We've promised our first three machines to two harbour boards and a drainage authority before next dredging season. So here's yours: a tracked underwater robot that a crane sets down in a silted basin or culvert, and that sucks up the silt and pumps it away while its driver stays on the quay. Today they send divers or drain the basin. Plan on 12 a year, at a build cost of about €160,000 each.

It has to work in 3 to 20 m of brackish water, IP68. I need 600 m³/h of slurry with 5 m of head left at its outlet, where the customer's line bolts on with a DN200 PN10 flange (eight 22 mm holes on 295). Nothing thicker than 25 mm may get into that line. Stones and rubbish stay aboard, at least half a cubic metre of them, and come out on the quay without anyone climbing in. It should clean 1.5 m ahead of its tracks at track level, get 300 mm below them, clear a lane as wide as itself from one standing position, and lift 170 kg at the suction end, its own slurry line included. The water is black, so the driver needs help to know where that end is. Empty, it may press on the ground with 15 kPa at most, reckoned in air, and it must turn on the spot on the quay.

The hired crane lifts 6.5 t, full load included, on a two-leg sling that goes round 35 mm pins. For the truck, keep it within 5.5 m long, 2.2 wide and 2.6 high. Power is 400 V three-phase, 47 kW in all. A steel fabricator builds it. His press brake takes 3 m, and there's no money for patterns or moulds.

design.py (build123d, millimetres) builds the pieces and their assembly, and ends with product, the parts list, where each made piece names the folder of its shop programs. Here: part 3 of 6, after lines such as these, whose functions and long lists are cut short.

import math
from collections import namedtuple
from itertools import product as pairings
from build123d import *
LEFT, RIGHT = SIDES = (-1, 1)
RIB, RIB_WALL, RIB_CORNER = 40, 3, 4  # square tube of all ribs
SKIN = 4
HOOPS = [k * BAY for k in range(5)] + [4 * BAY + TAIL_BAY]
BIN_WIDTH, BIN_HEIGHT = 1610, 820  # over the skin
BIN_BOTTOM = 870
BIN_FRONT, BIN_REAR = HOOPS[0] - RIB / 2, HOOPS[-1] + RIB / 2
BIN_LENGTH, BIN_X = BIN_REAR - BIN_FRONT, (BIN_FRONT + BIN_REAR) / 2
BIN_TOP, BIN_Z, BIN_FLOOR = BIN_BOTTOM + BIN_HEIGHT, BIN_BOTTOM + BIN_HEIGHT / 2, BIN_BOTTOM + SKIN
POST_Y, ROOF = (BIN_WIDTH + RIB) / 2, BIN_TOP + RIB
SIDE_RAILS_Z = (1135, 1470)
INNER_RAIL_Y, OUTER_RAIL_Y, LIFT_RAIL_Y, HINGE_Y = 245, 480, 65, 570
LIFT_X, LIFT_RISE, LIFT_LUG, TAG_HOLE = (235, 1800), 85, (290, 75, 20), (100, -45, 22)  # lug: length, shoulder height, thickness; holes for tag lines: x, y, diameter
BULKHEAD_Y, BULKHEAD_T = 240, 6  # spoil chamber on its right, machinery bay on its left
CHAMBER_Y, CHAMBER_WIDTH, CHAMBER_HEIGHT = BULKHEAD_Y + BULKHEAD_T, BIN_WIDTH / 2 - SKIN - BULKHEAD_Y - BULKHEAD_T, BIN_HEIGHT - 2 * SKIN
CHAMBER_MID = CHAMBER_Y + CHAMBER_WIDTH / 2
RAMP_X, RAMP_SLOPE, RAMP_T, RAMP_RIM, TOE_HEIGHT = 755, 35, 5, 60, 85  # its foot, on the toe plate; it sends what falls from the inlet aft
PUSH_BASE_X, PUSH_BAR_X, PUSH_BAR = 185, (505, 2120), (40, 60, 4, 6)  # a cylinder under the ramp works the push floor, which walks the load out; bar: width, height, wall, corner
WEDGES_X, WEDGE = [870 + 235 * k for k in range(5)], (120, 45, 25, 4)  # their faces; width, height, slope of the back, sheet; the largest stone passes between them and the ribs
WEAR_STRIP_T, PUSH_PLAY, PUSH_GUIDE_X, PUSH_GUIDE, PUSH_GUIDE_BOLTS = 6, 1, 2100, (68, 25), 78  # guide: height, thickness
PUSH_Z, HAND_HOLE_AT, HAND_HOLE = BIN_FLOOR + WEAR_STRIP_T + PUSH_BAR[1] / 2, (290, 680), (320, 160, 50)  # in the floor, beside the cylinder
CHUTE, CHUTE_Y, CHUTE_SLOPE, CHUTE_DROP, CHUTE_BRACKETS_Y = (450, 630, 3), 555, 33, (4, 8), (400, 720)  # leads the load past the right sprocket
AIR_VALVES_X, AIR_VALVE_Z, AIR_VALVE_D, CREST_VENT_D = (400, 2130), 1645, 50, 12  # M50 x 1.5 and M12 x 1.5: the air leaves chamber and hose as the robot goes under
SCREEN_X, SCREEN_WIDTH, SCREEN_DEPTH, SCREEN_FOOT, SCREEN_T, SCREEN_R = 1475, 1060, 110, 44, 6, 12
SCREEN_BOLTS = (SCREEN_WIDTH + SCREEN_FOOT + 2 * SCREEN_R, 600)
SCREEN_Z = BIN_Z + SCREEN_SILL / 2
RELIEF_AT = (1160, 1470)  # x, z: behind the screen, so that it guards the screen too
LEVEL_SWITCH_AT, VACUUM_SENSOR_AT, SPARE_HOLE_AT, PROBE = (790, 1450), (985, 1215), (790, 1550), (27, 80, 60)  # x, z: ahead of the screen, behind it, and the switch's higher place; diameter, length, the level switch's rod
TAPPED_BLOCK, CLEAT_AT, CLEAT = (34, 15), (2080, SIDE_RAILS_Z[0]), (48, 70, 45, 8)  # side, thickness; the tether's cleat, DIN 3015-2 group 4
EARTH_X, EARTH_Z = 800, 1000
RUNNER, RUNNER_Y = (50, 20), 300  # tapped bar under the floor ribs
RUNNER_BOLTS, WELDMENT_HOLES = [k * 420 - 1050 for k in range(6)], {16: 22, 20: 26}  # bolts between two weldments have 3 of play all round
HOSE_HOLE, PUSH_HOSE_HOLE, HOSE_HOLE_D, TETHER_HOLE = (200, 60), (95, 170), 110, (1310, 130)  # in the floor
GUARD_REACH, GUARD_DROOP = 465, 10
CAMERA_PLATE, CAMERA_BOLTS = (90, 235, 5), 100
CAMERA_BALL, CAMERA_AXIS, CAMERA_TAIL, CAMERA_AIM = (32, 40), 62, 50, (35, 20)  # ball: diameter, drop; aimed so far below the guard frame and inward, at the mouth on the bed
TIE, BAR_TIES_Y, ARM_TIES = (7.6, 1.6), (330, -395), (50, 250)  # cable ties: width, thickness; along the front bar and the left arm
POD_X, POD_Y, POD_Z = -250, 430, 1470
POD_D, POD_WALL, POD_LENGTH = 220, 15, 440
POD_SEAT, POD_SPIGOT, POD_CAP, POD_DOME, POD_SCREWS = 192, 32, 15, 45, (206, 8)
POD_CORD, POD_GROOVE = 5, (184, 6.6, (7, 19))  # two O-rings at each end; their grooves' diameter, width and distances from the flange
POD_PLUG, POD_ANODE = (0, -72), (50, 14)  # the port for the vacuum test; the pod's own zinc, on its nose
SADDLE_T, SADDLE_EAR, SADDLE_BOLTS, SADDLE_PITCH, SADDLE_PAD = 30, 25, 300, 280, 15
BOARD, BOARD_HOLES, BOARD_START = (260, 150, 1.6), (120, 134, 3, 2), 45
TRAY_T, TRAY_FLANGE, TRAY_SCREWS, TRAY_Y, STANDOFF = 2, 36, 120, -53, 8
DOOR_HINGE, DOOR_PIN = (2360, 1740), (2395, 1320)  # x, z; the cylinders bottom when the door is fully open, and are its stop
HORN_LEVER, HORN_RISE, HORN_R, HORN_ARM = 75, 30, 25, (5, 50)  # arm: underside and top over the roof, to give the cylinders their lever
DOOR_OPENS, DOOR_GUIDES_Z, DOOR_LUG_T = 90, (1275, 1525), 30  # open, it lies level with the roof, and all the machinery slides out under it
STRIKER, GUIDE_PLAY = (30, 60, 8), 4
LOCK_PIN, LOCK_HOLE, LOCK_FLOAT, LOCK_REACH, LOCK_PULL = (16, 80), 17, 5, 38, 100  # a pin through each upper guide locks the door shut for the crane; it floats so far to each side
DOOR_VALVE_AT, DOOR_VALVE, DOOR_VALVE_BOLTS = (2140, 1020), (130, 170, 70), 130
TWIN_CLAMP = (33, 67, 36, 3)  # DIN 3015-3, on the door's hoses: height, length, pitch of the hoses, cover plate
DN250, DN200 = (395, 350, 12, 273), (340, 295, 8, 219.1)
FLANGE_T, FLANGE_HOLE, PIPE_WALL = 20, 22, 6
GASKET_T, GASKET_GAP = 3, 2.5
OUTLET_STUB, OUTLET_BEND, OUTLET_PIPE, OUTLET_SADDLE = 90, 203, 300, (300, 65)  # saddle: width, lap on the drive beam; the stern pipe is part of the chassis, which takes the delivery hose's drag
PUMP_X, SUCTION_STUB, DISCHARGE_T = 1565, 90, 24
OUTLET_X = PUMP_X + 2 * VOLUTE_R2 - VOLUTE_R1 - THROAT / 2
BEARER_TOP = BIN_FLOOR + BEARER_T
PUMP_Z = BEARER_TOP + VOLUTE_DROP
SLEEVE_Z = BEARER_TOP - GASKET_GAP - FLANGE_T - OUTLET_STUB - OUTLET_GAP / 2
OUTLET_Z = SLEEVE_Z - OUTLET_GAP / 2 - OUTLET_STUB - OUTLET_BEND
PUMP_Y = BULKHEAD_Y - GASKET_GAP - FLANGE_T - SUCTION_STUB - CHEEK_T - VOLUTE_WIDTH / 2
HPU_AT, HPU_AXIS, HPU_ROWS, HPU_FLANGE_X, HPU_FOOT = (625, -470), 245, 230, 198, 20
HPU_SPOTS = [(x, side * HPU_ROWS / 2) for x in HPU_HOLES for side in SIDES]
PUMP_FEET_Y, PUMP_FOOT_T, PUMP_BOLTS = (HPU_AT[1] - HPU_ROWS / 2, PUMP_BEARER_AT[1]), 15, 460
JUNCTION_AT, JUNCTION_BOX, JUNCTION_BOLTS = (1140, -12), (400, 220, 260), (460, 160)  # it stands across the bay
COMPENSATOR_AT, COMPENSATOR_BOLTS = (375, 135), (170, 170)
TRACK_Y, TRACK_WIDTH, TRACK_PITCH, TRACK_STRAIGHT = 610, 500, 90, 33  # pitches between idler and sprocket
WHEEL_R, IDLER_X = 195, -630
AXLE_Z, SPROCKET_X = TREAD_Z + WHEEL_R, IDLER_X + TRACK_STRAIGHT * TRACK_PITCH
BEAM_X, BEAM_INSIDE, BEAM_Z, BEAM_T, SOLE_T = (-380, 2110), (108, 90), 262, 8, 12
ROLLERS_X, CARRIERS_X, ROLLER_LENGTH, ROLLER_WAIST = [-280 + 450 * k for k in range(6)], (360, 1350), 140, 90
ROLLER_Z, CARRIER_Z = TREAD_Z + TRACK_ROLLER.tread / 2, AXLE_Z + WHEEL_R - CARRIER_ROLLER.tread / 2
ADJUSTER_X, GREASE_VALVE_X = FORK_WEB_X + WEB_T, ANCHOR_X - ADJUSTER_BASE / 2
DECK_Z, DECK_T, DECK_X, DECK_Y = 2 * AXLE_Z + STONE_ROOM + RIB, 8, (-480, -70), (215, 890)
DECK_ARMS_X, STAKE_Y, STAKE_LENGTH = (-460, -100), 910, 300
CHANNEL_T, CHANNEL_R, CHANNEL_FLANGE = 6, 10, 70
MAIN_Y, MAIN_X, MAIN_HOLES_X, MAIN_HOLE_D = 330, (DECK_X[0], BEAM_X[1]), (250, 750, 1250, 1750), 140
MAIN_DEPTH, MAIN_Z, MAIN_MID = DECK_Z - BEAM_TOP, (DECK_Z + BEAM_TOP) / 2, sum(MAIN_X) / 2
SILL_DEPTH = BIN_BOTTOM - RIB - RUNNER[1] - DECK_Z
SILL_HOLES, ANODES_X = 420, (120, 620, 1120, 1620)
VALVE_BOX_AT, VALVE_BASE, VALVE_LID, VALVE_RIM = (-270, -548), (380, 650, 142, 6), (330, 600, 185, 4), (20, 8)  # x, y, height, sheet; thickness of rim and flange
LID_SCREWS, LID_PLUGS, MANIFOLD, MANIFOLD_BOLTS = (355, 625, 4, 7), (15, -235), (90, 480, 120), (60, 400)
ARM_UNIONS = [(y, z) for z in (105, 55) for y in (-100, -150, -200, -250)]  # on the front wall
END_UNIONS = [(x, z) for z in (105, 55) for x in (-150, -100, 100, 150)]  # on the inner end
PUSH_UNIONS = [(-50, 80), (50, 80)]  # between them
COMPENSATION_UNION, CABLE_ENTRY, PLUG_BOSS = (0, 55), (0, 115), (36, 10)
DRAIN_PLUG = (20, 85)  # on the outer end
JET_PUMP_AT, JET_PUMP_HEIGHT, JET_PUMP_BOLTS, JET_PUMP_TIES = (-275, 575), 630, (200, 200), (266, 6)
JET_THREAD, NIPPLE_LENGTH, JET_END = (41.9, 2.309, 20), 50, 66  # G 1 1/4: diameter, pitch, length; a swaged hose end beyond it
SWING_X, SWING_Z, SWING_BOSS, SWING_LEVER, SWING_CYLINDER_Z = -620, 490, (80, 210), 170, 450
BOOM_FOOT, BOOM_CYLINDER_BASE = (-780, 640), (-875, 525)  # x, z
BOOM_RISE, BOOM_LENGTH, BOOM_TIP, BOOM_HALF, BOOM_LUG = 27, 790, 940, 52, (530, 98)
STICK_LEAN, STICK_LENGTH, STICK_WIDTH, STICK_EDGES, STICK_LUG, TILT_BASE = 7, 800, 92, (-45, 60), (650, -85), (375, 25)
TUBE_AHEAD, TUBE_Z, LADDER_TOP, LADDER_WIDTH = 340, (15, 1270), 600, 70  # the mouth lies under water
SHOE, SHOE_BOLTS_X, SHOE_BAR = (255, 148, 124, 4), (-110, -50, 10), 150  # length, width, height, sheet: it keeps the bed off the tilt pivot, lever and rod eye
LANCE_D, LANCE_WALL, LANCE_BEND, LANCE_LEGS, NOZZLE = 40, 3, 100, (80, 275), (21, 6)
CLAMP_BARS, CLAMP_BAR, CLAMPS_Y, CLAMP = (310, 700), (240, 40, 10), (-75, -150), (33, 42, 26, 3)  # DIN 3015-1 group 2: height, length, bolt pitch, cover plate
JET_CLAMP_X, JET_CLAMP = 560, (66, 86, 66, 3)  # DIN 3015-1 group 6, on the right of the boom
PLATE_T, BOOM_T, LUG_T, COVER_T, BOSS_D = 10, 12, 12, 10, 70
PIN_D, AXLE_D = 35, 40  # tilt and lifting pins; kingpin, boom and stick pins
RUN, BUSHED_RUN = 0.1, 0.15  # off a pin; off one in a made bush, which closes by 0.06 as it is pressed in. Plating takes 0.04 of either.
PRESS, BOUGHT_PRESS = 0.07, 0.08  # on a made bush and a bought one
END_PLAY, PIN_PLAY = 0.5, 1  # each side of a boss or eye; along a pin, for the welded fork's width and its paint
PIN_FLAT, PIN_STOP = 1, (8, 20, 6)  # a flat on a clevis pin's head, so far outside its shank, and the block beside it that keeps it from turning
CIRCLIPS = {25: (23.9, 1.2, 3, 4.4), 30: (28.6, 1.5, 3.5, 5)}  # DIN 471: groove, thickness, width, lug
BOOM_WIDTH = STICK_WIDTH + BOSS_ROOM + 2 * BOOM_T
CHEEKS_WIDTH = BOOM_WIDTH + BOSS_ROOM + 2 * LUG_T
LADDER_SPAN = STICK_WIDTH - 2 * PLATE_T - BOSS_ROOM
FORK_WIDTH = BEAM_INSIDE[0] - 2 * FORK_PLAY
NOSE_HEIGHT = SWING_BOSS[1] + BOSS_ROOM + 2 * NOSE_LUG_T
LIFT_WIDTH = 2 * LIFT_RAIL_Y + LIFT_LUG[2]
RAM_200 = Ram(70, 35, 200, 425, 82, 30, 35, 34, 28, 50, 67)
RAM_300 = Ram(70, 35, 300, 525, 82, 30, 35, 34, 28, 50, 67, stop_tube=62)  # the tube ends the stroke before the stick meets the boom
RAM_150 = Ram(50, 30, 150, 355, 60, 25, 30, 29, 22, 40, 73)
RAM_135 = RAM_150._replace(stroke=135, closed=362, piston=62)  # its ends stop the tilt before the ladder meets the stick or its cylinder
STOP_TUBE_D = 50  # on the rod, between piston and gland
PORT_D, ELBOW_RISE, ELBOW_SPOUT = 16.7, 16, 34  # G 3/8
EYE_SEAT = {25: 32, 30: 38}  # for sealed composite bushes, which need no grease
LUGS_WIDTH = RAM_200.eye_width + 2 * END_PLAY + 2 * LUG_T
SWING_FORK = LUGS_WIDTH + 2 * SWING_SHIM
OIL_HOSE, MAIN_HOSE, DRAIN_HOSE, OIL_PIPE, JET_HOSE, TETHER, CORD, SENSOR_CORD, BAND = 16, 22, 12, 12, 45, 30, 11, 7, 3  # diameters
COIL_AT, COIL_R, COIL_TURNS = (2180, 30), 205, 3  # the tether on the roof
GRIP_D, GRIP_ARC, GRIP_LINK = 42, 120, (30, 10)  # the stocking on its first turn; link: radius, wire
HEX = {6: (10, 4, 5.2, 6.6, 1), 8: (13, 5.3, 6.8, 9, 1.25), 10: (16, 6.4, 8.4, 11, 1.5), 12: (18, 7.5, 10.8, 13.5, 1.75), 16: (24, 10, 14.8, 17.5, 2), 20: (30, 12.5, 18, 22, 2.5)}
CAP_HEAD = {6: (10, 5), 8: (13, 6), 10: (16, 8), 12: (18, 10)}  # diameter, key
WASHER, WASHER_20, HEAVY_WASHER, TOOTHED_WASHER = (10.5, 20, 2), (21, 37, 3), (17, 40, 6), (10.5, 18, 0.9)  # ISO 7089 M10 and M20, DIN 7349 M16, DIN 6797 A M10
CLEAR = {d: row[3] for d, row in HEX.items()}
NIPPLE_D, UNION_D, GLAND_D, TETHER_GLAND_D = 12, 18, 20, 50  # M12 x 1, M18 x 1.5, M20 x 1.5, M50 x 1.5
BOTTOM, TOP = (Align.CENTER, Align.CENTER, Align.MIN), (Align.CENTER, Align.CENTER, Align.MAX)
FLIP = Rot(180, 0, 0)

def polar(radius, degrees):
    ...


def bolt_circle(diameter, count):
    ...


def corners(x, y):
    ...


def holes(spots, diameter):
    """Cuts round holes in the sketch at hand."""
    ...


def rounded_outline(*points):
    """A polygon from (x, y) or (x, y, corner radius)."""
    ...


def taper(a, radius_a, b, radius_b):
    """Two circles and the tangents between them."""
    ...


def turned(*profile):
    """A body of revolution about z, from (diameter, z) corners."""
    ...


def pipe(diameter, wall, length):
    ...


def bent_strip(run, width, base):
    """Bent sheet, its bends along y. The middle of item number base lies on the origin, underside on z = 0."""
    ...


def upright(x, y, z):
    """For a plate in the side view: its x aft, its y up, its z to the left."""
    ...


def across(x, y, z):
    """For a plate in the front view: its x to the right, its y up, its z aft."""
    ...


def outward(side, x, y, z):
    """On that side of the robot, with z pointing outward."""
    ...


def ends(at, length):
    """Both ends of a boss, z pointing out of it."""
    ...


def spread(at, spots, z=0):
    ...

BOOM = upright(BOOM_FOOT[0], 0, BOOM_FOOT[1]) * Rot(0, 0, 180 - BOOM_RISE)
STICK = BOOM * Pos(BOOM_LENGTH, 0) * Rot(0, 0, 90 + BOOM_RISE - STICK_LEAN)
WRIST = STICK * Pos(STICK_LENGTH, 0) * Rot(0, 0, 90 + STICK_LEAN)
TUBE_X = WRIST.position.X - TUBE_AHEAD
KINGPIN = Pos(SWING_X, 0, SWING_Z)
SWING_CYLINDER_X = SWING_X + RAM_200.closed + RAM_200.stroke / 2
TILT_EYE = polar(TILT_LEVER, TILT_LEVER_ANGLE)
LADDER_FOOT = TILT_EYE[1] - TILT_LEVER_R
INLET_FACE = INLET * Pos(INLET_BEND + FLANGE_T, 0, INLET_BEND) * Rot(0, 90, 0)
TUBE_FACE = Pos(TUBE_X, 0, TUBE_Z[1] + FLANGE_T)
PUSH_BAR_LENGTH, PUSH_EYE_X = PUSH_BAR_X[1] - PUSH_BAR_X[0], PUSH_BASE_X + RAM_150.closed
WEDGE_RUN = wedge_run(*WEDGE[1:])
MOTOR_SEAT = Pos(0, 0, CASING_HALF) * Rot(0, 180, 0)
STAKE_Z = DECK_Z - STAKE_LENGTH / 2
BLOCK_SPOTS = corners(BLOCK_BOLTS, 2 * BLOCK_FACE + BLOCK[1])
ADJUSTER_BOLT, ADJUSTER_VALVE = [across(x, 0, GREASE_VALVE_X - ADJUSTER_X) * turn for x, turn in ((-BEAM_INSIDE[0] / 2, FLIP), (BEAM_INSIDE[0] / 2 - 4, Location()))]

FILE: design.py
def saddle_half(reach):
    """Half a split clamp: the bore's axis is z, and the half lies on the +x side of a 2 mm gap."""
    ear = SADDLE_BOLTS / 2 + 15
    with BuildPart() as half:
        with BuildSketch() as outline:
            Circle(POD_D / 2 + 20)
            Rectangle(2 * SADDLE_EAR, 2 * ear)
            if reach:
                Rectangle(reach, 140, align=(Align.MIN, Align.CENTER))
                with Locations((reach - SADDLE_EAR / 2, 0)):
                    Rectangle(SADDLE_EAR, 2 * ear)
            fillet([v for v in outline.vertices() if v.X > 0 and 0 < abs(v.Y) < ear - 1], 8)
            holes([(0, 0)], POD_D)
            split(bisect_by=Plane.YZ.offset(1))
        extrude(amount=SADDLE_T / 2, both=True)
        with Locations(*[across(0, side * SADDLE_BOLTS / 2, 0) for side in SIDES]):
            Hole(CLEAR[10] / 2)
    return half.part


SADDLE_REACH = BIN_FRONT - SKIN - SADDLE_PAD - POD_X


def make_pod_saddle():
    return saddle_half(SADDLE_REACH)


def make_pod_strap():
    return saddle_half(0)


TRAY_LENGTH = BOARD_START + BOARD[0] + 5
TRAY_RUN = [TRAY_T, TRAY_FLANGE - 3 - TRAY_T, (3, 90), TRAY_LENGTH - 3 - TRAY_T]
BOARD_X = BOARD_START + BOARD[0] / 2 - (TRAY_LENGTH + 3 + TRAY_T) / 2  # on the tray
BOARD_SPOTS = [(BOARD_HOLES[0] * (i - 1), side * BOARD_HOLES[1] / 2) for i in range(BOARD_HOLES[2]) for side in SIDES]


def make_board_tray():
    with BuildPart() as tray:
        add(bent_strip(TRAY_RUN, BOARD[1] + 6, 2))
        with Locations(*[(BOARD_X + x, y) for x, y in BOARD_SPOTS]):
            Hole(4.2 / 2)
        with Locations(*[across(-TRAY_LENGTH / 2, side * TRAY_SCREWS / 2, TRAY_FLANGE - 12) for side in SIDES]):
            Hole(CLEAR[6] / 2)
    return tray.part


def make_control_board():
    with BuildPart() as board:
        with BuildSketch():
            Rectangle(*BOARD[:2])
            holes(BOARD_SPOTS, 3.2)
        extrude(amount=BOARD[2])
    return board.part


# ---------------------------------------------------------------- Bought units

def ram_eye(ram, x, way):
    with BuildPart() as eye:
        with BuildSketch():
            with Locations((x, 0)):
                Circle(ram.pin)
                with Locations((way * ram.neck / 2, 0)):
                    Rectangle(ram.neck, 1.6 * ram.pin)
            holes([(x, 0)], EYE_SEAT[ram.pin])
        extrude(amount=ram.eye_width / 2, both=True)
    return eye.part


def ram_ports(ram):
    return ram.neck + ram.base + 4, ram.closed - ram.neck - 12 - ram.gland


def ram_sockets(ram):
    return [Pos(ram_ports(ram)[0] + x, ram.tube / 2 + 14) * Rot(-90, 0, 0) for x in (45, 70)]


def make_cylinder_barrel(ram):
    """The rear pin lies on z, the rod points to +x and the ports face +y."""
    front, floor = ram.closed - ram.neck - 12, ram.neck + ram.base
    with BuildPart() as barrel:
        add(turned((0, ram.neck), (ram.tube - 4, ram.neck), (ram.tube, ram.neck + 2), (ram.tube, front - 2), (ram.tube - 4, front), (ram.rod + 0.1, front),
                   (ram.rod + 0.1, front - ram.gland), (ram.bore, front - ram.gland), (ram.bore, floor), (0, floor)).rotate(Axis.Y, 90))
        with Locations(*[Pos(x, ram.tube / 2 + 10) * Rot(-90, 0, 0) for x in ram_ports(ram)]):
            Cylinder(PORT_D / 2 + 4, 14, align=TOP)
            Hole(PORT_D / 2, 12)
        with Locations(*ram_sockets(ram)):
            Cylinder(6, 16, align=TOP)  # M12 sockets of the position encoder: bus in and out
        add(ram_eye(ram, 0, 1))
    return barrel.part


def make_cylinder_rod(ram):
    """Drawn as when the cylinder is closed."""
    floor = ram.neck + ram.base
    with BuildPart() as rod:
        add(turned((0, floor), (ram.bore - 0.1, floor), (ram.bore - 0.1, floor + ram.piston), (ram.rod, floor + ram.piston), (ram.rod, ram.closed - ram.neck + 2),
                   (0, ram.closed - ram.neck + 2)).rotate(Axis.Y, 90))
        if ram.stop_tube:
            with Locations(across(floor + ram.piston, 0, 0)):
                Cylinder(STOP_TUBE_D / 2, ram.stop_tube, align=BOTTOM)
        add(ram_eye(ram, ram.closed, -1))
    return rod.part

def hexagon(flats, height, z=0):
    """Returns a hexagonal prism, for the caller to add or cut."""
    with BuildSketch(mode=Mode.PRIVATE) as section:
        RegularPolygon(flats / 2, 6, major_radius=False)
    return extrude(Pos(0, 0, z) * section.sketch_local, amount=height, mode=Mode.PRIVATE)


def make_port_elbow():
    with BuildPart() as elbow:
        Cylinder(PORT_D / 2, 10, align=TOP)
        add(hexagon(22, ELBOW_RISE + 10))
        with Locations(across(0, 0, ELBOW_RISE)):
            Cylinder(9, ELBOW_SPOUT, align=BOTTOM)
    return elbow.part


def make_union():
    with BuildPart() as union:
        add(turned((0, -22), (UNION_D - 2, -22), (UNION_D, -21), (UNION_D, 0), (UNION_D, 34), (0, 34)))
        add(hexagon(24, 8))
        add(hexagon(22, 14, 14))
    return union.part


def make_screw_plug():
    with BuildPart() as plug:
        add(turned((0, -12), (UNION_D, -12), (UNION_D, 0), (28, 0), (28, 3), (0, 3)))
        add(hexagon(19, 8, 3))
    return plug.part


def make_plug_valve(diameter, height):
    """A valve under a round cap, in place of a screw plug; drawn shut, as one solid"""
    with BuildPart() as valve:
        add(turned((0, -12), (UNION_D, -12), (UNION_D, 0), (28, 0), (28, 3), (16, 3), (16, 14), (diameter, 14), (diameter, height - 2), (diameter - 4, height), (0, height)))
        add(hexagon(24, 8, 3))
    return valve.part


def make_probe(rod=0):
    """A sensor that is screwed through a wall at z = 0; its cable leaves along +z."""
    diameter, length, _ = PROBE
    with BuildPart() as probe:
        add(turned((0, -16), (GLAND_D, -16), (GLAND_D, 0), (diameter, 0), (diameter, length - 15), (14, length - 15), (14, length), (0, length)))
        add(hexagon(30, 12))
        if rod:
            Cylinder(8, rod, align=TOP)
    return probe.part


def make_gland(thread, flats, height, cable):
    with BuildPart() as gland:
        add(turned((0, -9), (thread, -9), (thread, height), (0, height)))
        add(hexagon(flats, height / 4))
        add(hexagon(flats, height / 2, height * 0.35))
        Hole(cable / 2)
    return gland.part


def make_locknut(thread, flats, height):
    with BuildPart() as nut:
        add(hexagon(flats, height))
        Hole(thread / 2)
    return nut.part


def make_grommet(sheet):
    end = [(HOSE_HOLE_D, sheet / 2), (HOSE_HOLE_D + 12, sheet / 2), (HOSE_HOLE_D + 10, sheet / 2 + 3), (HOSE_HOLE_D - 10, sheet / 2 + 3)]
    return turned(*end, *[(d, -z) for d, z in reversed(end)])


def make_relief_valve():
    """Its face lies on z = 0. The disc opens toward +z against a spring in the dome; drawn shut, as one solid"""
    outside, circle, count, pipe_d = DN250
    bore = pipe_d - 20
    with BuildPart() as valve:
        add(turned((0, 0), (outside, 0), (outside, -FLANGE_T), (pipe_d, -FLANGE_T), (pipe_d, -50), (bore, -50), (bore, -8), (20, -8), (20, -40), (80, -40), (80, -140), (70, -150), (0, -150)))
        with Locations((0, 0, -45)):
            Box(bore + 10, 20, 10)
        with Locations(*bolt_circle(circle, count)):
            Hole(FLANGE_HOLE / 2)
    return valve.part


def make_air_valve(thread, length, flats, height):
    """A check valve that opens toward +z and that suction shuts; drawn shut, as one solid"""
    with BuildPart() as valve:
        add(turned((0.7 * thread, -length), (thread, -length), (thread, height), (0, height), (0, 0), (0.7 * thread, 0)))
        add(hexagon(flats, min(height, 14)))
    return valve.part


def make_weld_nipple():
    return pipe(JET_THREAD[0], 4, NIPPLE_LENGTH)


def make_jet_hose_end():
    """Swivel nut and swaged ferrule; its seat lies on z = 0."""
    thread, _, length = JET_THREAD
    with BuildPart() as end:
        add(hexagon(50, length + 6, -length))
        Cylinder(JET_HOSE / 2 + 4, JET_END, align=BOTTOM)
        Hole(14)
        Cylinder(thread / 2, length, align=TOP, mode=Mode.SUBTRACT)
    return end.part


def make_tether_grip():
    """A ferrule, the woven stocking and a bend restrictor, bent with the tether about z, and the link that hangs in the lifting lug; the weave is drawn smooth"""
    (radius, wire), hole = GRIP_LINK, LIFT_X[1] + TAG_HOLE[0] + TAG_HOLE[2] / 2
    link = Vector(COIL_AT[0] - hole - math.sqrt((radius - wire / 2) ** 2 - (LIFT_LUG[2] / 2) ** 2) + 0.1, COIL_AT[1] - LIFT_RAIL_Y, LIFT_RISE + TAG_HOLE[1] - GRIP_D / 2)
    with BuildPart() as grip:
        with Locations(link):
            Torus(radius, wire / 2)
        with Locations(link + Vector(*polar(radius, 120), -2)):
            Box(2 * wire, 2 * wire, 2 * wire)  # the stocking's eye
        for start, end, outside in ((-4, 10, GRIP_D), (10, GRIP_ARC - 35, TETHER + 6), (GRIP_ARC - 35, GRIP_ARC, GRIP_D - 2)):
            with BuildSketch(Plane.XZ.rotated((0, 0, start))):
                with Locations((COIL_R, 0)):
                    Circle(outside / 2)
                    Circle(TETHER / 2 + 0.5, mode=Mode.SUBTRACT)
            revolve(axis=Axis.Z, revolution_arc=end - start)
    return grip.part


def make_cable_tie():
    """Drawn tight round a bar of the guard frame and the cable under it, with its head at the side."""
    (width, thickness), half = TIE, RIB / 2
    inside = rounded_outline((half, -half, 2), (half, half, RIB_CORNER), (-half, half, RIB_CORNER), (-half, -half, 2), (-4, -half - CORD, 5), (4, -half - CORD, 5))
    with BuildPart() as tie:
        with BuildSketch():
            add(inside)
            offset(amount=thickness)
            with Locations((half, 0)):
                Rectangle(8, 10, align=(Align.MIN, Align.CENTER))
            add(inside, mode=Mode.SUBTRACT)
        extrude(amount=width / 2, both=True)
    return tie.part


def make_lock_pin():
    """Its shoulder stands on z = 0; drawn as one solid, with the balls drawn in"""
    diameter, grip = LOCK_PIN
    with BuildPart() as pin:
        add(turned((0, 28), (12, 28), (12, 3), (22, 3), (22, 0), (diameter, 0), (diameter, -grip - 12), (diameter - 5, -grip - 14.5), (0, -grip - 14.5)))
        with BuildSketch(Plane.XY.offset(3)):
            SlotOverall(50, 23)
        extrude(amount=20)
    return pin.part


def make_earth_lug():
    """Its palm lies on z = 0, and its barrel points to +x."""
    with BuildPart() as lug:
        with BuildSketch():
            add(taper((0, 0), 10, (17, 0), 4.5))
            holes([(0, 0)], 10.5)
        extrude(amount=LUG_PALM)
        with Locations(across(18, 0, 4.5)):
            Cylinder(4.25, LUG_REACH - 18, align=BOTTOM)
    return lug.part


LUG_REACH, LUG_PALM = 38, 3


def make_power_unit():
    """Oil-filled housing with motor, pump and compensator; its origin lies on the floor, amid its feet."""
    front, rear = -HPU_FLANGE_X, HPU_FLANGE_X
    with BuildPart() as unit:
        with Locations(across(0, 0, HPU_AXIS)):
            add(turned((0, -588), (230, -588), (230, -560), (180, -560), (180, -515), (380, -515), (380, front - 14), (480, front - 14), (480, front + 14), (380, front + 14),
                       (380, rear - 14), (450, rear - 14), (450, rear + 14), (335, rear + 14), (335, 577), (325, 577), (325, 300), (0, 300)))
            with Locations(*[(x, y, z) for x, y in bolt_circle(412, 12) for z in (front - 18, rear + 18)]):
                Cylinder(9, 10)  # flange bolts
        with Locations((front, 0, 0), (rear, 0, 0)):
            Box(100, HPU_ROWS + 60, HPU_FOOT, align=BOTTOM)
            Box(16, HPU_ROWS - 40, 90, align=BOTTOM)
        with Locations(*HPU_SPOTS):
            Cylinder(16 / 2, HPU_FOOT, align=BOTTOM, mode=Mode.SUBTRACT)  # tapped, for bolts from under the floor
        with Locations(Pos(front, 0, 568) * Rot(0, 90, 0)):
            Torus(27, 8)  # lifting eye
        with Locations((front, 0, HPU_AXIS + 235)):
            Cylinder(10, 60, align=BOTTOM)
        with Locations(*[Pos(front, 270, z) * Rot(90, 0, 0) for z in HPU_PORTS_Z]):
            Cylinder(13, 70, align=BOTTOM)  # two case drains, pressure, return, power and sensor connectors
    return unit.part


HPU_PORTS_Z = (125, 173, 221, 269, 317, 365)


def make_junction_box():
    length, width, height = JUNCTION_BOX
    with BuildPart() as box:
        Box(length + 90, width, 6, align=BOTTOM)
        Box(length, width - 20, height, align=BOTTOM)
        with Locations((0, 0, height - 30)):
            Box(length + 20, width, 16, align=BOTTOM)
        with Locations(*corners(*JUNCTION_BOLTS)):
            Cylinder(CLEAR[10] / 2, 6, align=BOTTOM, mode=Mode.SUBTRACT)
        with Locations(*[(x, 0, height) for x in JUNCTION_GLANDS_X]):
            Cylinder(20, 35, align=BOTTOM)
        with Locations(*JUNCTION_STUDS):
            Cylinder(8, 20, align=BOTTOM)
        with Locations(outward(RIGHT, -100, width / 2 - 10, height / 2)):
            Cylinder(60, 60, align=BOTTOM)  # its own compensator, which keeps its oil apart from the hydraulics'
    return box.part


JUNCTION_STUDS = [outward(RIGHT, x, JUNCTION_BOX[1] / 2 - 10, EARTH_Z - BIN_FLOOR + z) for x, z in ((130, 0), (70, 0), (170, 60), (110, 60), (50, 60))]  # two for earth, and three glands for sensors
JUNCTION_GLANDS_X = [55 * k - 165 for k in range(7)]


def make_compensator():
    with BuildPart() as unit:
        Box(COMPENSATOR_BOLTS[0] + 30, COMPENSATOR_BOLTS[1] + 30, 6, align=BOTTOM)
        add(turned((0, 6), (170, 6), (170, 300), (195, 300), (195, 324), (150, 360), (24, 360), (24, 385), (0, 385)))
        with Locations(across(0, 0, 372)):
            Cylinder(7, 60)  # the port to the valve box, and the gland of its stroke switches
        with Locations(*corners(*COMPENSATOR_BOLTS)):
            Cylinder(CLEAR[10] / 2, 6, align=BOTTOM, mode=Mode.SUBTRACT)
    return unit.part


JET_OUTLET = upright(0, -150, 70)


def make_jet_pump_casing():
    with BuildPart() as casing:
        add(turned((0, 0), (320, 0), (330, 10), (330, 110), (300, 135), (240, 135), (240, 120), (0, 120)))
        with Locations(JET_OUTLET):
            Cylinder(JET_THREAD[0] / 2, NIPPLE_LENGTH, align=BOTTOM)  # outlet
        with Locations(*corners(*JET_PUMP_BOLTS)):
            Cylinder(5, 22, align=BOTTOM, mode=Mode.SUBTRACT)
        with Locations(*[(x, y, 135) for x, y in bolt_circle(*JET_PUMP_TIES)]):
            Hole(5, 20)
    return casing.part


def make_jet_pump_motor():
    top = JET_PUMP_HEIGHT
    with BuildPart() as motor:
        add(turned((0, 120), (239.8, 120), (239.8, 150), (200, 150), (200, 260), (290, 260), (290, 280), (240, 280), (240, top - 70), (200, top - 30), (40, top - 30), (40, top), (0, top)))
        with Locations(*[(x, y, 280) for x, y in bolt_circle(*JET_PUMP_TIES)]):
            Hole(CLEAR[10] / 2, 20)  # the tie screws form the strainer's cage
    return motor.part


def make_door_valve():
    width, height, depth = DOOR_VALVE
    with BuildPart() as block:
        Box(width, height, 15, align=BOTTOM)
        Box(width, height - 80, depth, align=BOTTOM)
        with Locations((-30, 0, depth), (30, 0, depth)):
            Cylinder(16, 25, align=BOTTOM)  # cartridges
        with Locations(*[(0, side * DOOR_VALVE_BOLTS / 2) for side in SIDES]):
            Hole(CLEAR[10] / 2)
    return block.part


def make_camera_mount():
    """Hangs under z = 0."""
    ball, drop = CAMERA_BALL
    with BuildPart() as mount:
        Box(50, CAMERA_BOLTS + 24, 16, align=TOP)
        Cylinder(10, drop, align=TOP)
        with Locations((0, 0, -drop)):
            Sphere(ball / 2)
        with Locations(*[(0, side * CAMERA_BOLTS / 2) for side in SIDES]):
            Hole(8 / 2, 16)
    return mount.part


def make_camera():
    """Camera amid a ring of lamps, looking along -x; its socket is clamped on the mount's ball, at the origin."""
    with BuildPart() as camera:
        with Locations((0, 0, 3)):
            Cylinder(22, 45, align=TOP)
        with Locations(upright(0, 0, -6)):
            Cylinder(5, 28, align=BOTTOM)  # clamp screw
        Sphere(CAMERA_BALL[0] / 2 + RUN / 2, mode=Mode.SUBTRACT)
        with Locations(across(0, 0, -CAMERA_AXIS)):
            add(turned((0, -70), (60, -70), (66, -80), (80, -80), (80, 24), (60, 34), (26, 34), (26, CAMERA_TAIL), (0, CAMERA_TAIL)))
    return camera.part


def make_sonar():
    return turned((0, -32), (20, -32), (20, 0), (40, 0), (40, 280), (130, 280), (160, 295), (160, 330), (140, 345), (48, 345), (48, 420), (30, 420), (30, 400), (0, 400))


def make_anode():
    return turned((CLEAR[10], 0), (120, 0), (104, 26), (36, 26), (36, 14), (CLEAR[10], 14))


def make_pod_anode():
    diameter, height = POD_ANODE
    return turned((CLEAR[6], 0), (diameter, 0), (diameter - 10, height), (CLEAR[6], height))


def make_twin_clamp():
    """The hoses run along x."""
    height, length, pitch, cover = TWIN_CLAMP
    with BuildPart() as clamp:
        Box(30, length, height + cover, align=BOTTOM)
        with Locations(*[across(0, side * pitch / 2, height / 2) for side in SIDES]):
            Hole(OIL_HOSE / 2)
        Hole(CLEAR[10] / 2)
    return clamp.part


def make_pipe_clamp(size, bore, screw):
    """DIN 3015 clamp with its cover plate; the hose runs along x."""
    height, length, pitch, cover = size
    with BuildPart() as clamp:
        Box(30, length, height + cover, align=BOTTOM)
        with Locations(across(0, 0, height / 2)):
            Hole(bore / 2)
        with Locations((0, -pitch / 2), (0, pitch / 2)):
            Hole(CLEAR[screw] / 2)
    return clamp.part


def make_eye_bush(ram):
    """The bore is drawn as it is once pressed in; the lip seals in its ends are left out"""
    bore, outside, half = ram.pin + RUN, EYE_SEAT[ram.pin] + BOUGHT_PRESS, ram.eye_width / 2
    return turned((bore, -half), (outside, -half), (outside, half), (bore, half))


def make_washer(size):
    bore, outside, thickness = size
    return pipe(outside, (outside - bore) / 2, thickness)


def make_toothed_washer():
    """Drawn pressed flat."""
    bore, outside, thickness = TOOTHED_WASHER
    with BuildPart() as washer:
        add(pipe(outside, (outside - bore) / 2, thickness))
        with PolarLocations(outside / 2, 9):
            Box(4, 2.5, 2 * thickness, mode=Mode.SUBTRACT)
    return washer.part


def make_circlip(shaft):
    groove, thickness, width, lug = CIRCLIPS[shaft]
    with BuildPart() as ring:
        with BuildSketch():
            with Locations((0, 0.2 * width)):
                Circle(groove / 2 + 0.8 * width)
            Rectangle(12.2, groove / 2 + lug - 0.6, align=(Align.CENTER, Align.MAX))
            holes([(0, 0)], groove)
            Rectangle(4.2, groove, align=(Align.CENTER, Align.MAX), mode=Mode.SUBTRACT)
            holes([(side * 4.1, -groove / 2 - lug / 2 + 0.6) for side in SIDES], 2)
        extrude(amount=thickness)
    return ring.part


def make_grease_nipple():
    with BuildPart() as nipple:
        add(turned((0, -5.5), (NIPPLE_D, -5.5), (NIPPLE_D, 3), (4.5, 3), (4.5, 6), (6.5, 7.5), (6.5, 8.5), (4, 10.5), (0, 10.5)))
        add(hexagon(14, 3))
    return nipple.part


def make_o_ring():
    with BuildPart() as ring:
        Torus((POD_GROOVE[0] + POD_CORD) / 2, POD_CORD / 2)
    return ring.part


def make_standoff():
    with BuildPart() as standoff:
        Cylinder(4.2 / 2, STANDOFF, align=BOTTOM)
        Hole(3 / 2)
    return standoff.part


def make_board_screw():
    return turned((0, -6), (3, -6), (3, 0), (5.6, 0), (5.6, 1.6), (4, 2.4), (0, 2.4))


def make_bolt(size, length):
    with BuildPart() as bolt:
        Cylinder(size / 2, length, align=TOP)
        add(hexagon(*HEX[size][:2]))
    return bolt.part


def make_cap_screw(size, length):
    with BuildPart() as screw:
        Cylinder(size / 2, length, align=TOP)
        Cylinder(CAP_HEAD[size][0] / 2, size, align=BOTTOM)
        add(hexagon(CAP_HEAD[size][1], size, size * 0.45), mode=Mode.SUBTRACT)
    return screw.part


def make_nut(size):
    with BuildPart() as nut:
        add(hexagon(HEX[size][0], HEX[size][2]))
        Hole(size / 2)
    return nut.part


# ---------------------------------------------------------------- Places

Copy = namedtuple("Copy", "name kind unit at shape")
COPIES = []


def fit(kind, piece, places=(), **units):
    """Copies of a piece, at places listed by the unit that they are fitted with; notes each copy's name for the product."""
    shapes = []
    for unit, spots in {**dict(places), **units}.items():
        for at in spots if isinstance(spots, list) else [spots]:
            shapes.append(at * piece)
            COPIES.append(Copy(f"{kind}-{len(shapes)}", kind, unit, at, shapes[-1]))
    return shapes


def both(values):
    return [side * value for value in values for side in SIDES]


def each_side(unit, place):
    return {f"{name}_{unit}": place(side) for name, side in zip(("left", "right"), SIDES)}


def ram_place(base, eye, pin_axis):
    return Plane(base, x_dir=Vector(eye) - Vector(base), z_dir=pin_axis).location


def point(at, x=0, y=0, z=0):
    return (at * Pos(x, y, z)).position


BAYS_X = [(a + b) / 2 for a, b in zip(HOOPS, HOOPS[1:])]
RIB_ROWS_Z = (BIN_BOTTOM - RIB / 2, BIN_TOP + RIB / 2)
WALL_X = BIN_FRONT - SKIN
DROOP_COS, DROOP_SIN = polar(1, GUARD_DROOP)
GUARD = Plane((BIN_FRONT, 0, RIB_ROWS_Z[1] - 1), x_dir=(0, -1, 0), z_dir=(-DROOP_COS, 0, -DROOP_SIN)).location
CAMERAS = [GUARD * Plane((x, 10, GUARD_REACH - (RIB + CAMERA_PLATE[0]) / 2), x_dir=(0, 0, -1), z_dir=(0, 1, 0)).location for x in both([(BIN_WIDTH - CAMERA_PLATE[1]) / 2])]
CAMERA_MOUNTS = [at * Pos(0, 0, -CAMERA_PLATE[2] / 2) for at in CAMERAS]
CAMERA_HEADS = [at * Pos(0, 0, -CAMERA_BALL[1]) * Rot(0, 0, -side * CAMERA_AIM[1]) * Rot(0, -CAMERA_AIM[0], 0) for at, side in zip(CAMERA_MOUNTS, SIDES)]
POD = upright(POD_X, POD_Y, POD_Z)
POD_REAR, POD_NOSE = ends(POD, POD_LENGTH)
SADDLES = [POD * Pos(0, 0, z) for z in both([SADDLE_PITCH / 2])]
TRAY = POD_REAR * Plane((0, TRAY_Y, -POD_SPIGOT - (TRAY_LENGTH + 3 + TRAY_T) / 2), x_dir=(0, 0, -1), z_dir=(0, 1, 0)).location
BOARD_AT = TRAY * Pos(BOARD_X, 0, STANDOFF)
PUMP = upright(PUMP_X, PUMP_Y, PUMP_Z)
MOTOR = PUMP * MOTOR_SEAT
PUMP_SEATS = spread(Location(), pairings([PUMP_X + x for x in both([PUMP_BOLTS / 2])], PUMP_FEET_Y), BEARER_TOP + PUMP_FOOT_T)
SUCTION_FACE = outward(RIGHT, PUMP_X, BULKHEAD_Y - GASKET_GAP, PUMP_Z)
OUTLET_FACE = Pos(OUTLET_X, PUMP_Y, BEARER_TOP - GASKET_GAP)
OUTLET_SLEEVE, OUTLET_RISER = Pos(OUTLET_X, PUMP_Y, SLEEVE_Z), Pos(OUTLET_X, PUMP_Y, OUTLET_Z + OUTLET_BEND)
OUTLET_END = across(OUTLET_X + OUTLET_BEND, PUMP_Y, OUTLET_Z)
RELIEF_FACE = outward(RIGHT, RELIEF_AT[0], BULKHEAD_Y - GASKET_GAP, RELIEF_AT[1])
AIR_VALVES = [upright(x, BULKHEAD_Y, AIR_VALVE_Z) for x in AIR_VALVES_X]
LEVEL_SWITCH, VACUUM_SENSOR, SPARE_HOLE = PROBES = [upright(x, BULKHEAD_Y, z) for x, z in (LEVEL_SWITCH_AT, VACUUM_SENSOR_AT, SPARE_HOLE_AT)]
INLET_FLANGE = INLET_FACE * Pos(0, 0, -FLANGE_T / 2)
RAMP = Pos(RAMP_X, CHAMBER_MID, BIN_FLOOR + TOE_HEIGHT) * Rot(0, RAMP_SLOPE, 0)
WEDGES = [Plane((x, CHAMBER_MID + y, BIN_FLOOR + WEAR_STRIP_T + WEDGE_RUN[1] / 2), x_dir=(0, 0, 1), z_dir=(-1, 0, 0)).location for x in WEDGES_X for y in both([(PUSH_BAR[0] + WEDGE[0]) / 2])]
PUSH_GUIDE_SEATS = [Pos(PUSH_GUIDE_X, CHAMBER_MID + y, BIN_FLOOR + TAPPED_BLOCK[1]) for y in both([PUSH_GUIDE_BOLTS / 2])]
CHUTE_TOP = Pos(BIN_REAR + CHUTE_DROP[0], CHUTE_Y, BIN_BOTTOM - RIB - CHUTE_DROP[1]) * Rot(0, CHUTE_SLOPE, 0)
SCREEN = upright(SCREEN_X, CHAMBER_Y + SCREEN_DEPTH, SCREEN_Z)
SCREEN_SEATS = spread(SCREEN, corners(*SCREEN_BOLTS), SCREEN_DEPTH + BULKHEAD_T)
SILL_Y, SILL_WAY = MAIN_Y - CHANNEL_FLANGE, (BIN_X + 2 * SILL_HOLES, DECK_Z + SILL_DEPTH / 2)  # x, z of its rearmost hole
SILL_SEATS = [Pos(BIN_X + x, y, DECK_Z + SILL_DEPTH - CHANNEL_T) * FLIP for x in RUNNER_BOLTS for y in both([RUNNER_Y])]
# The seats of earth lugs and anodes are masked, and stay bare
EARTH_SEATS = {"bin": upright(EARTH_X, BULKHEAD_Y, EARTH_Z), "chassis": upright(EARTH_X + 100, SILL_Y, SILL_WAY[1]) * Rot(0, 0, 90)}
EARTH_LUGS = {f"{unit}_earth": at * Pos(0, 0, TAPPED_BLOCK[1]) for unit, at in EARTH_SEATS.items()}
TETHER_CLEAT = outward(RIGHT, CLEAT_AT[0], POST_Y + RIB / 2 + TAPPED_BLOCK[1], CLEAT_AT[1]) * Rot(0, 0, 90)
CLEAT_SPOTS = [(0, side * CLEAT[2] / 2) for side in SIDES]
POWER_UNIT, JUNCTION, COMPENSATOR = Pos(*HPU_AT, BEARER_TOP), Pos(*JUNCTION_AT, BIN_FLOOR) * Rot(0, 0, 90), Pos(*COMPENSATOR_AT, BIN_FLOOR)
VALVE_BOX, JET_PUMP = Pos(*VALVE_BOX_AT, DECK_Z + DECK_T), Pos(*JET_PUMP_AT, DECK_Z + DECK_T)
RIM_TOP = VALVE_BASE[2] + VALVE_RIM[0]
LID = VALVE_BOX * Pos(0, 0, RIM_TOP + GASKET_GAP + VALVE_RIM[1] + VALVE_LID[2]) * Rot(0, 180, 0)
FRONT_UNIONS = [VALVE_BOX * across(-VALVE_BASE[0] / 2, y, z) * FLIP for y, z in ARM_UNIONS]
INNER_UNIONS = [VALVE_BOX * outward(RIGHT, x, VALVE_BASE[1] / 2, z) for x, z in END_UNIONS + PUSH_UNIONS]
VALVE_GLAND, VALVE_OIL = [VALVE_BOX * outward(RIGHT, x, VALVE_BASE[1] / 2, z) for x, z in (CABLE_ENTRY, COMPENSATION_UNION)]
UNIONS = [*FRONT_UNIONS, *INNER_UNIONS, VALVE_OIL]
VALVE_DRAIN = VALVE_BOX * outward(LEFT, DRAIN_PLUG[0], VALVE_BASE[1] / 2, DRAIN_PLUG[1])
LID_RELIEF, LID_PLUG = [LID * Pos(0, y) * FLIP for y in LID_PLUGS]
DOOR_VALVE_PAD = upright(DOOR_VALVE_AT[0], -(BIN_WIDTH + SADDLE_PAD) / 2, DOOR_VALVE_AT[1])
DOOR_VALVE_FACE = DOOR_VALVE_PAD * Pos(0, 0, SADDLE_PAD / 2)
TWIN_CLAMPS = [outward(LEFT, DOOR_VALVE_AT[0] + x, POST_Y + RIB / 2 + TAPPED_BLOCK[1], SIDE_RAILS_Z[0]) * Rot(0, 0, 90) for x in both([TWIN_CLAMP[2]])]
LOCK_LUGS = each_side("lock", lambda side: Pos(HOOPS[-1], side * (POST_Y + RIB / 2 + LOCK_REACH), DOOR_GUIDES_Z[1] + LUG_T + GUIDE_PLAY) * Rot(0, 0, 90 - 90 * side))
CABLE_TIES = [GUARD * Pos(-y, 0, GUARD_REACH) * Rot(0, 90, 0) for y in BAR_TIES_Y] + [GUARD * Pos(POST_Y, 0, z) for z in ARM_TIES]
SWING = upright(BOOM_FOOT[0], 0, BOOM_FOOT[1])
CLAMP_FACE = STICK_WIDTH / 2 + CLAMP_BAR[2]
HOSE_CLAMPS = [STICK * Pos(x, y, CLAMP_FACE) for x in CLAMP_BARS for y in CLAMPS_Y]
JET_HOSE_CLAMP = BOOM * Pos(JET_CLAMP_X, 0, -BOOM_WIDTH / 2) * FLIP
LANCE = Pos(TUBE_X, (DN250[3] + LANCE_D) / 2, TUBE_Z[0]) * Rot(0, 0, -52)
SHOE_SOLE = Pos(point(WRIST, y=LADDER_FOOT - SHOE[3]))
SHOE_SEATS = [SHOE_SOLE * Pos(x, 0) * FLIP for x in SHOE_BOLTS_X]
LANCE_NIPPLE = LANCE * across(-LANCE_LEGS[0] - LANCE_BEND, 0, LANCE_LEGS[1] + LANCE_BEND) * FLIP
JET_HOSE_ENDS = {unit: at * Pos(0, 0, NIPPLE_LENGTH) for unit, at in (("jet_pump", JET_PUMP * JET_OUTLET), ("tube", LANCE_NIPPLE))}
FLANGE_FACES = {"inlet": INLET_FACE, "mouth": TUBE_FACE}
ANODES = [outward(-side, x, CHANNEL_T + TAPPED_BLOCK[1] - MAIN_Y, MAIN_Z) for side in SIDES for x in ANODES_X]
STAKES = [Pos(x, side * STAKE_Y, STAKE_Z) * Rot(0, 0, 90 * side) for side in SIDES for x in HOOPS[:-1]]
drive_at = lambda side: outward(side, SPROCKET_X, TRACK_Y, AXLE_Z) * Rot(0, 0, 90 + 90 * side)
idler_at = lambda side: upright(IDLER_X, side * TRACK_Y, AXLE_Z)
idler_seats = lambda side, z=0: ends(idler_at(side), FORK_WIDTH + 2 * z)
adjuster_at = lambda side, x=0: across(ADJUSTER_X + x, side * TRACK_Y, BEAM_Z) * Rot(0, 0, 90 - 90 * side)
adjuster_seat = lambda side, z=0: adjuster_at(side) * ADJUSTER_BOLT * Pos(0, 0, BEAM_T + z)
ROLLERS = {f"{name}_roller_{k + 1}": upright(x, side * TRACK_Y, ROLLER_Z) for name, side in zip(("left", "right"), SIDES) for k, x in enumerate(ROLLERS_X)}

CARRIERS = {f"{name}_carrier_{k + 1}": upright(x, side * TRACK_Y, CARRIER_Z) for name, side in zip(("left", "right"), SIDES) for k, x in enumerate(CARRIERS_X)}
block_seats = lambda rollers, z, turn, rise: [seat for at in rollers.values() for seat in spread(Pos(at.position.X, at.position.Y, z) * turn, BLOCK_SPOTS, rise)]
DOOR_HINGES = [upright(DOOR_HINGE[0], y, DOOR_HINGE[1]) for y in both([HINGE_Y])]
HORN_WIDTH = RIB + 2 * END_PLAY + 2 * LUG_T

# Pivots with a keeper: the pin's head lies toward +z, and the keeper toward +x. (place, pin, width over the cheeks, length of the boss)
PIVOTS = {
    "kingpin": (KINGPIN, AXLE_D, NOSE_HEIGHT, SWING_BOSS[1]),
    "boom_pivot": (SWING, AXLE_D, CHEEKS_WIDTH, BOOM_WIDTH),
    "stick_pivot": (BOOM * Pos(BOOM_LENGTH, 0) * Rot(0, 0, 180), AXLE_D, BOOM_WIDTH, STICK_WIDTH),
    "tilt_pivot": (STICK * Pos(STICK_LENGTH, 0) * Rot(0, 0, 180), PIN_D, STICK_WIDTH, LADDER_SPAN),
    "front_lift": (upright(LIFT_X[0], 0, ROOF + LIFT_RISE), PIN_D, LIFT_WIDTH, None),
    "rear_lift": (upright(LIFT_X[1], 0, ROOF + LIFT_RISE), PIN_D, LIFT_WIDTH, None),
}

# Pins with a circlip. (places, pin, width over the cheeks, the weldment that has the cheeks, the angle at which its stop lies beside the head)
CLEVISES = {
    "swing_base": ([Pos(SWING_CYLINDER_X, SWING_LEVER, SWING_CYLINDER_Z)], 30, SWING_FORK, "chassis", 0),
    "swing_eye": ([Pos(SWING_X, SWING_LEVER, SWING_CYLINDER_Z)], 30, LUGS_WIDTH, "swing", -90),
    "boom_base": ([upright(BOOM_CYLINDER_BASE[0], 0, BOOM_CYLINDER_BASE[1])], 30, CHEEKS_WIDTH, "swing", 30),
    "boom_eye": ([BOOM * Pos(*BOOM_LUG)], 30, LUGS_WIDTH, "boom", -30),
    "stick_base": ([BOOM * Pos(BOOM_TIP, 0)], 30, BOOM_WIDTH, "boom", 180),
    "stick_eye": ([STICK * Pos(*STICK_LUG)], 30, LUGS_WIDTH, "stick", 30),
    "tilt_base": ([STICK * Pos(*TILT_BASE)], 25, STICK_WIDTH, "stick", 0),
    "tilt_eye": ([WRIST * Pos(*TILT_EYE)], 25, LADDER_SPAN, "tube", 135),
    "door_base": ([upright(DOOR_PIN[0], y, DOOR_PIN[1]) for y in both([HINGE_Y])], 25, HORN_WIDTH, "door", 180),
    "door_eye": ([at * Pos(*polar(HORN_LEVER, HORN_RISE)) for at in DOOR_HINGES], 25, HORN_WIDTH, "bin", 180 + HORN_RISE),
    "door_hinge": (DOOR_HINGES, 25, HORN_WIDTH, "bin", HORN_RISE),
    "push_base": ([upright(PUSH_BASE_X, CHAMBER_MID, PUSH_Z)], 25, HORN_WIDTH, None, 180),  # nothing swings on these two, so they need no stop
    "push_eye": ([upright(PUSH_EYE_X, CHAMBER_MID, PUSH_Z)], 25, PUSH_BAR[0], None, 0),
}
pin_point = lambda clevis, k=0: CLEVISES[clevis][0][k].position

# Cylinders: (size, base pin, rod pin, the pins' direction, the body of each pin)
RAMS = {
    "swing": (RAM_200, pin_point("swing_base"), pin_point("swing_eye"), (0, 0, 1), "frame", "swing bracket"),
    "boom": (RAM_200, pin_point("boom_base"), pin_point("boom_eye"), (0, -1, 0), "swing bracket", "boom"),
    "stick": (RAM_300, pin_point("stick_base"), pin_point("stick_eye"), (0, 1, 0), "boom", "stick"),
    "tilt": (RAM_135, pin_point("tilt_base"), pin_point("tilt_eye"), (0, -1, 0), "stick", "suction tube"),
    "left_door": (RAM_150, pin_point("door_base", 0), pin_point("door_eye", 0), (0, 1, 0), "tail door", "frame"),
    "right_door": (RAM_150, pin_point("door_base", 1), pin_point("door_eye", 1), (0, 1, 0), "tail door", "frame"),
    "push": (RAM_150, pin_point("push_base"), pin_point("push_eye"), (0, -1, 0), "frame", "push floor"),
}
BARRELS = {name: ram_place(*row[1:4]) for name, row in RAMS.items()}
EXTENSION = {name: (eye - base).length - ram.closed for name, (ram, base, eye, *_) in RAMS.items()}
ELBOW_TURNS = {"swing": (-90, -110), "boom": (90, 90), "stick": (180, 180), "tilt": (-90, -90), "left_door": (180, 180), "right_door": (180, 180), "push": (-90, -90)}
ELBOWS = {name: [BARRELS[name] * Pos(x, row[0].tube / 2 + 10) * Rot(-90, 0, turn) for x, turn in zip(ram_ports(row[0]), ELBOW_TURNS[name])] for name, row in RAMS.items()}

barrels = lambda size: {f"{name}_barrel": BARRELS[name] for name, row in RAMS.items() if row[0] == size}
rods = lambda size: {f"{name}_rod": BARRELS[name] * Pos(EXTENSION[name], 0) for name, row in RAMS.items() if row[0] == size}
eyes = lambda pin: {f"{name}_{half}": BARRELS[name] * Pos(x, 0) for name, (ram, *_) in RAMS.items() if ram.pin == pin for half, x in (("barrel", 0), ("rod", ram.closed + EXTENSION[name]))}
saddle_spots = lambda x, turn=Location(): [at * across(x, y, 0) * turn for at in SADDLES for y in both([SADDLE_BOLTS / 2])]
pivot_pins = lambda *names: {name: PIVOTS[name][0] * Pos(0, 0, (PIVOTS[name][2] + PIN_PLAY) / 2) for name in names}
bushes = lambda z=0, **units: {unit: [at * Pos(0, 0, z) * Rot(0, 0, 90) for at in ends(PIVOTS[pivot][0], PIVOTS[pivot][3])] for unit, pivot in units.items()}
clevis_pins = lambda *size: {name: [at * Pos(0, 0, (grip + PIN_PLAY) / 2) * Rot(0, 0, turn) for at in places] for name, (places, pin, grip, _, turn) in CLEVISES.items() if (pin, grip) == size}
pin_stops = lambda *units: {unit: [at * Rot(0, 0, turn) * Pos((pin + PIN_STOP[0]) / 2 + PIN_FLAT + END_PLAY, 0, (grip + PIN_STOP[2]) / 2)
                                   for places, pin, grip, host, turn in CLEVISES.values() if host == unit for at in places] for unit in units}
circlips = lambda size: {name: [at * Rot(0, 0, turn) * FLIP * Pos(0, 0, (grip + PIN_PLAY) / 2 + 0.05) for at in places] for name, (places, pin, grip, _, turn) in CLEVISES.items() if pin == size}
spacers = lambda ram, *names: {name: [end for at in CLEVISES[name][0] for end in ends(at, ram.eye_width + 2 * END_PLAY)] for name in names}
on_faces = lambda seats, z=TAPPED_BLOCK[1] / 2: [at * Pos(0, 0, z) for at in seats]
flange_spots = lambda size: bolt_circle(*size[1:3])


# ---------------------------------------------------------------- Words of the product

def copies(unit, *kinds):
    """The copies of a unit, or of a list of units; all of them if no kind is named."""
    units = [unit] if isinstance(unit, str) else list(unit)
    return [c for c in COPIES if c.unit in units and (not kinds or c.kind in kinds)]


def names(unit, *kinds):
    return [c.name for c in copies(unit, *kinds)]


def meeting(how, table):
    """Joins each copy of a kind to the copies of the kinds listed with it that it touches."""
    boxes = {c.name: c.shape.bounding_box(optimal=False) for c in COPIES if c.kind in {*table, *sum(table.values(), ())}}
    close = lambda a, b: all(p - 1 < q for lo, hi in ((a.min, b.max), (b.min, a.max)) for p, q in zip(lo, hi))
    return [[a.name, b.name, how] for a, b in pairings(COPIES, COPIES)
            if b.kind in table.get(a.kind, ()) and a.unit == b.unit and close(boxes[a.name], boxes[b.name]) and a.shape.distance_to(b.shape) < 0.6]


def one_by_one(steps):
    return [{**step, "put": [name]} for step in steps for name in step["put"]]


def carry(unit, kind, *path):
    """A step that brings these copies in by several moves, listed from their place outward."""
    return [{"put": names(unit, kind), "path": [list(move) for move in path]}]


def put(unit, *kinds, way=None, travel=150):
    """Steps that put these copies in: along their own z, from a given way, or from the way that a function of their place gives."""
    steps = {}
    for c in sorted(copies(unit, *kinds), key=lambda c: kinds.index(c.kind)):
        heading = Plane(c.at).z_dir if way is None else way(c.at) if callable(way) else way
        steps.setdefault((c.kind, tuple(round(v, 4) + 0.0 for v in heading)), []).append(c.name)
    return [{"put": group, "from": list(heading), "travel": travel} for (_, heading), group in steps.items()]


def group(name, *steps):
    return [{"group": name, "steps": sum(steps, [])}]


def mount(name, way, travel):
    return [{"put": [f"@{name}"], "from": list(way), "travel": travel}]


def unit_of(*members, way=None, travel=150):
    """The parts of a bought unit go in together."""
    return [{"put": list(members), **({"from": list(way), "travel": travel} if way else {})}]


def pin_up(pivot):
    pin = copies(pivot)[0].kind
    return (put(pivot, pin, travel=PIVOTS[pivot][2] + 30) + put(pivot, "Keeper", way=lambda at: Plane(at).x_dir, travel=15) + put(pivot, "Screw M8x16, thread lock", travel=25)
            + put(pivot, "Grease nipple", travel=15))


def clip_up(clevis, way=(0, 0, 1)):
    pin, circlip, *spacer = dict.fromkeys(c.kind for c in copies(clevis))
    return (put(clevis, *spacer, way=way, travel=70) if spacer else []) + put(clevis, pin, travel=CLEVISES[clevis][2] + 15) + put(clevis, circlip, travel=12)


def fitted_cylinder(name):
    barrel, rod = copies(f"{name}_barrel")[0].name, names(f"{name}_rod")[0]
    return group(f"{name} cylinder", unit_of(barrel, rod), put([f"{name}_barrel", f"{name}_rod"], "Eye bush 30", "Eye bush 25", "Port elbow", travel=40))


def cylinder(name, way, travel=250):
    return fitted_cylinder(name) + mount(f"{name} cylinder", way, travel)


# ---------------------------------------------------------------- Cables and hoses

DARK, PALE, EARTH = "black rubber", "#b9b394 plastic", "green plastic"
CLEAT_Y = point(TETHER_CLEAT, z=CLEAT[0] / 2).Y
TETHER_GRIP = Pos(*COIL_AT, ROOF + GRIP_D / 2) * Rot(0, 0, 180)
BUNDLE, JET_BOW = (Vector(-355, 0, 890), Vector(-700, 0, 790)), (point(JET_HOSE_CLAMP, 260, 0, JET_CLAMP[0] / 2), Vector(-1780, 290, 1170))  # runs that carry a tie and a clip
LANE_Y = SILL_Y - 20  # hoses keep to the sills and the main beams, clear of the manhole


def cable(diameter, finish, *way, sweep=120):
    """Runs from corner to corner, and starts to bend so far before each. A body's name holds for the runs that follow it."""
    body, corners_on = None, []
    for item in way:
        if isinstance(item, str):
            body = item
        else:
            corners_on.append((body, Vector(item)))
    through = []
    for k, ((_, start), (body, end)) in enumerate(zip(corners_on, corners_on[1:])):
        length, along, first, last = (end - start).length, (end - start).normalized(), k == 0, k == len(corners_on) - 2
        reach = min(sweep, length if first or last else length / 2)
        marks = {0 if first else reach, length if last else length - reach, *[length - reach] * first, *[reach] * last}
        marks = sorted(marks) if max(marks) - min(marks) > diameter else [0 if first else length if last else length / 2]
        through += [[body, [round(v, 1) for v in start + along * mark], [round(v, 3) for v in along]] for mark in marks]
    return {"d": diameter, "finish": finish, "through": through}


def band(finish, body, run, width, height):
    """A tie or clip, once round what lies amid a straight run and is so wide and high."""
    start, end = run
    at = Plane((start + end) / 2, x_dir=(end - start).cross(Vector(0, 0, 1)), z_dir=end - start).location
    round_it = [point(at, x * (width + BAND) / 2, y * (height + BAND) / 2) for x, y in ((0, 1), (1, 1), (1, -1), (-1, -1), (-1, 1), (0, 1))]
    return cable(BAND, finish, body, *round_it, sweep=(height + BAND) / 2)
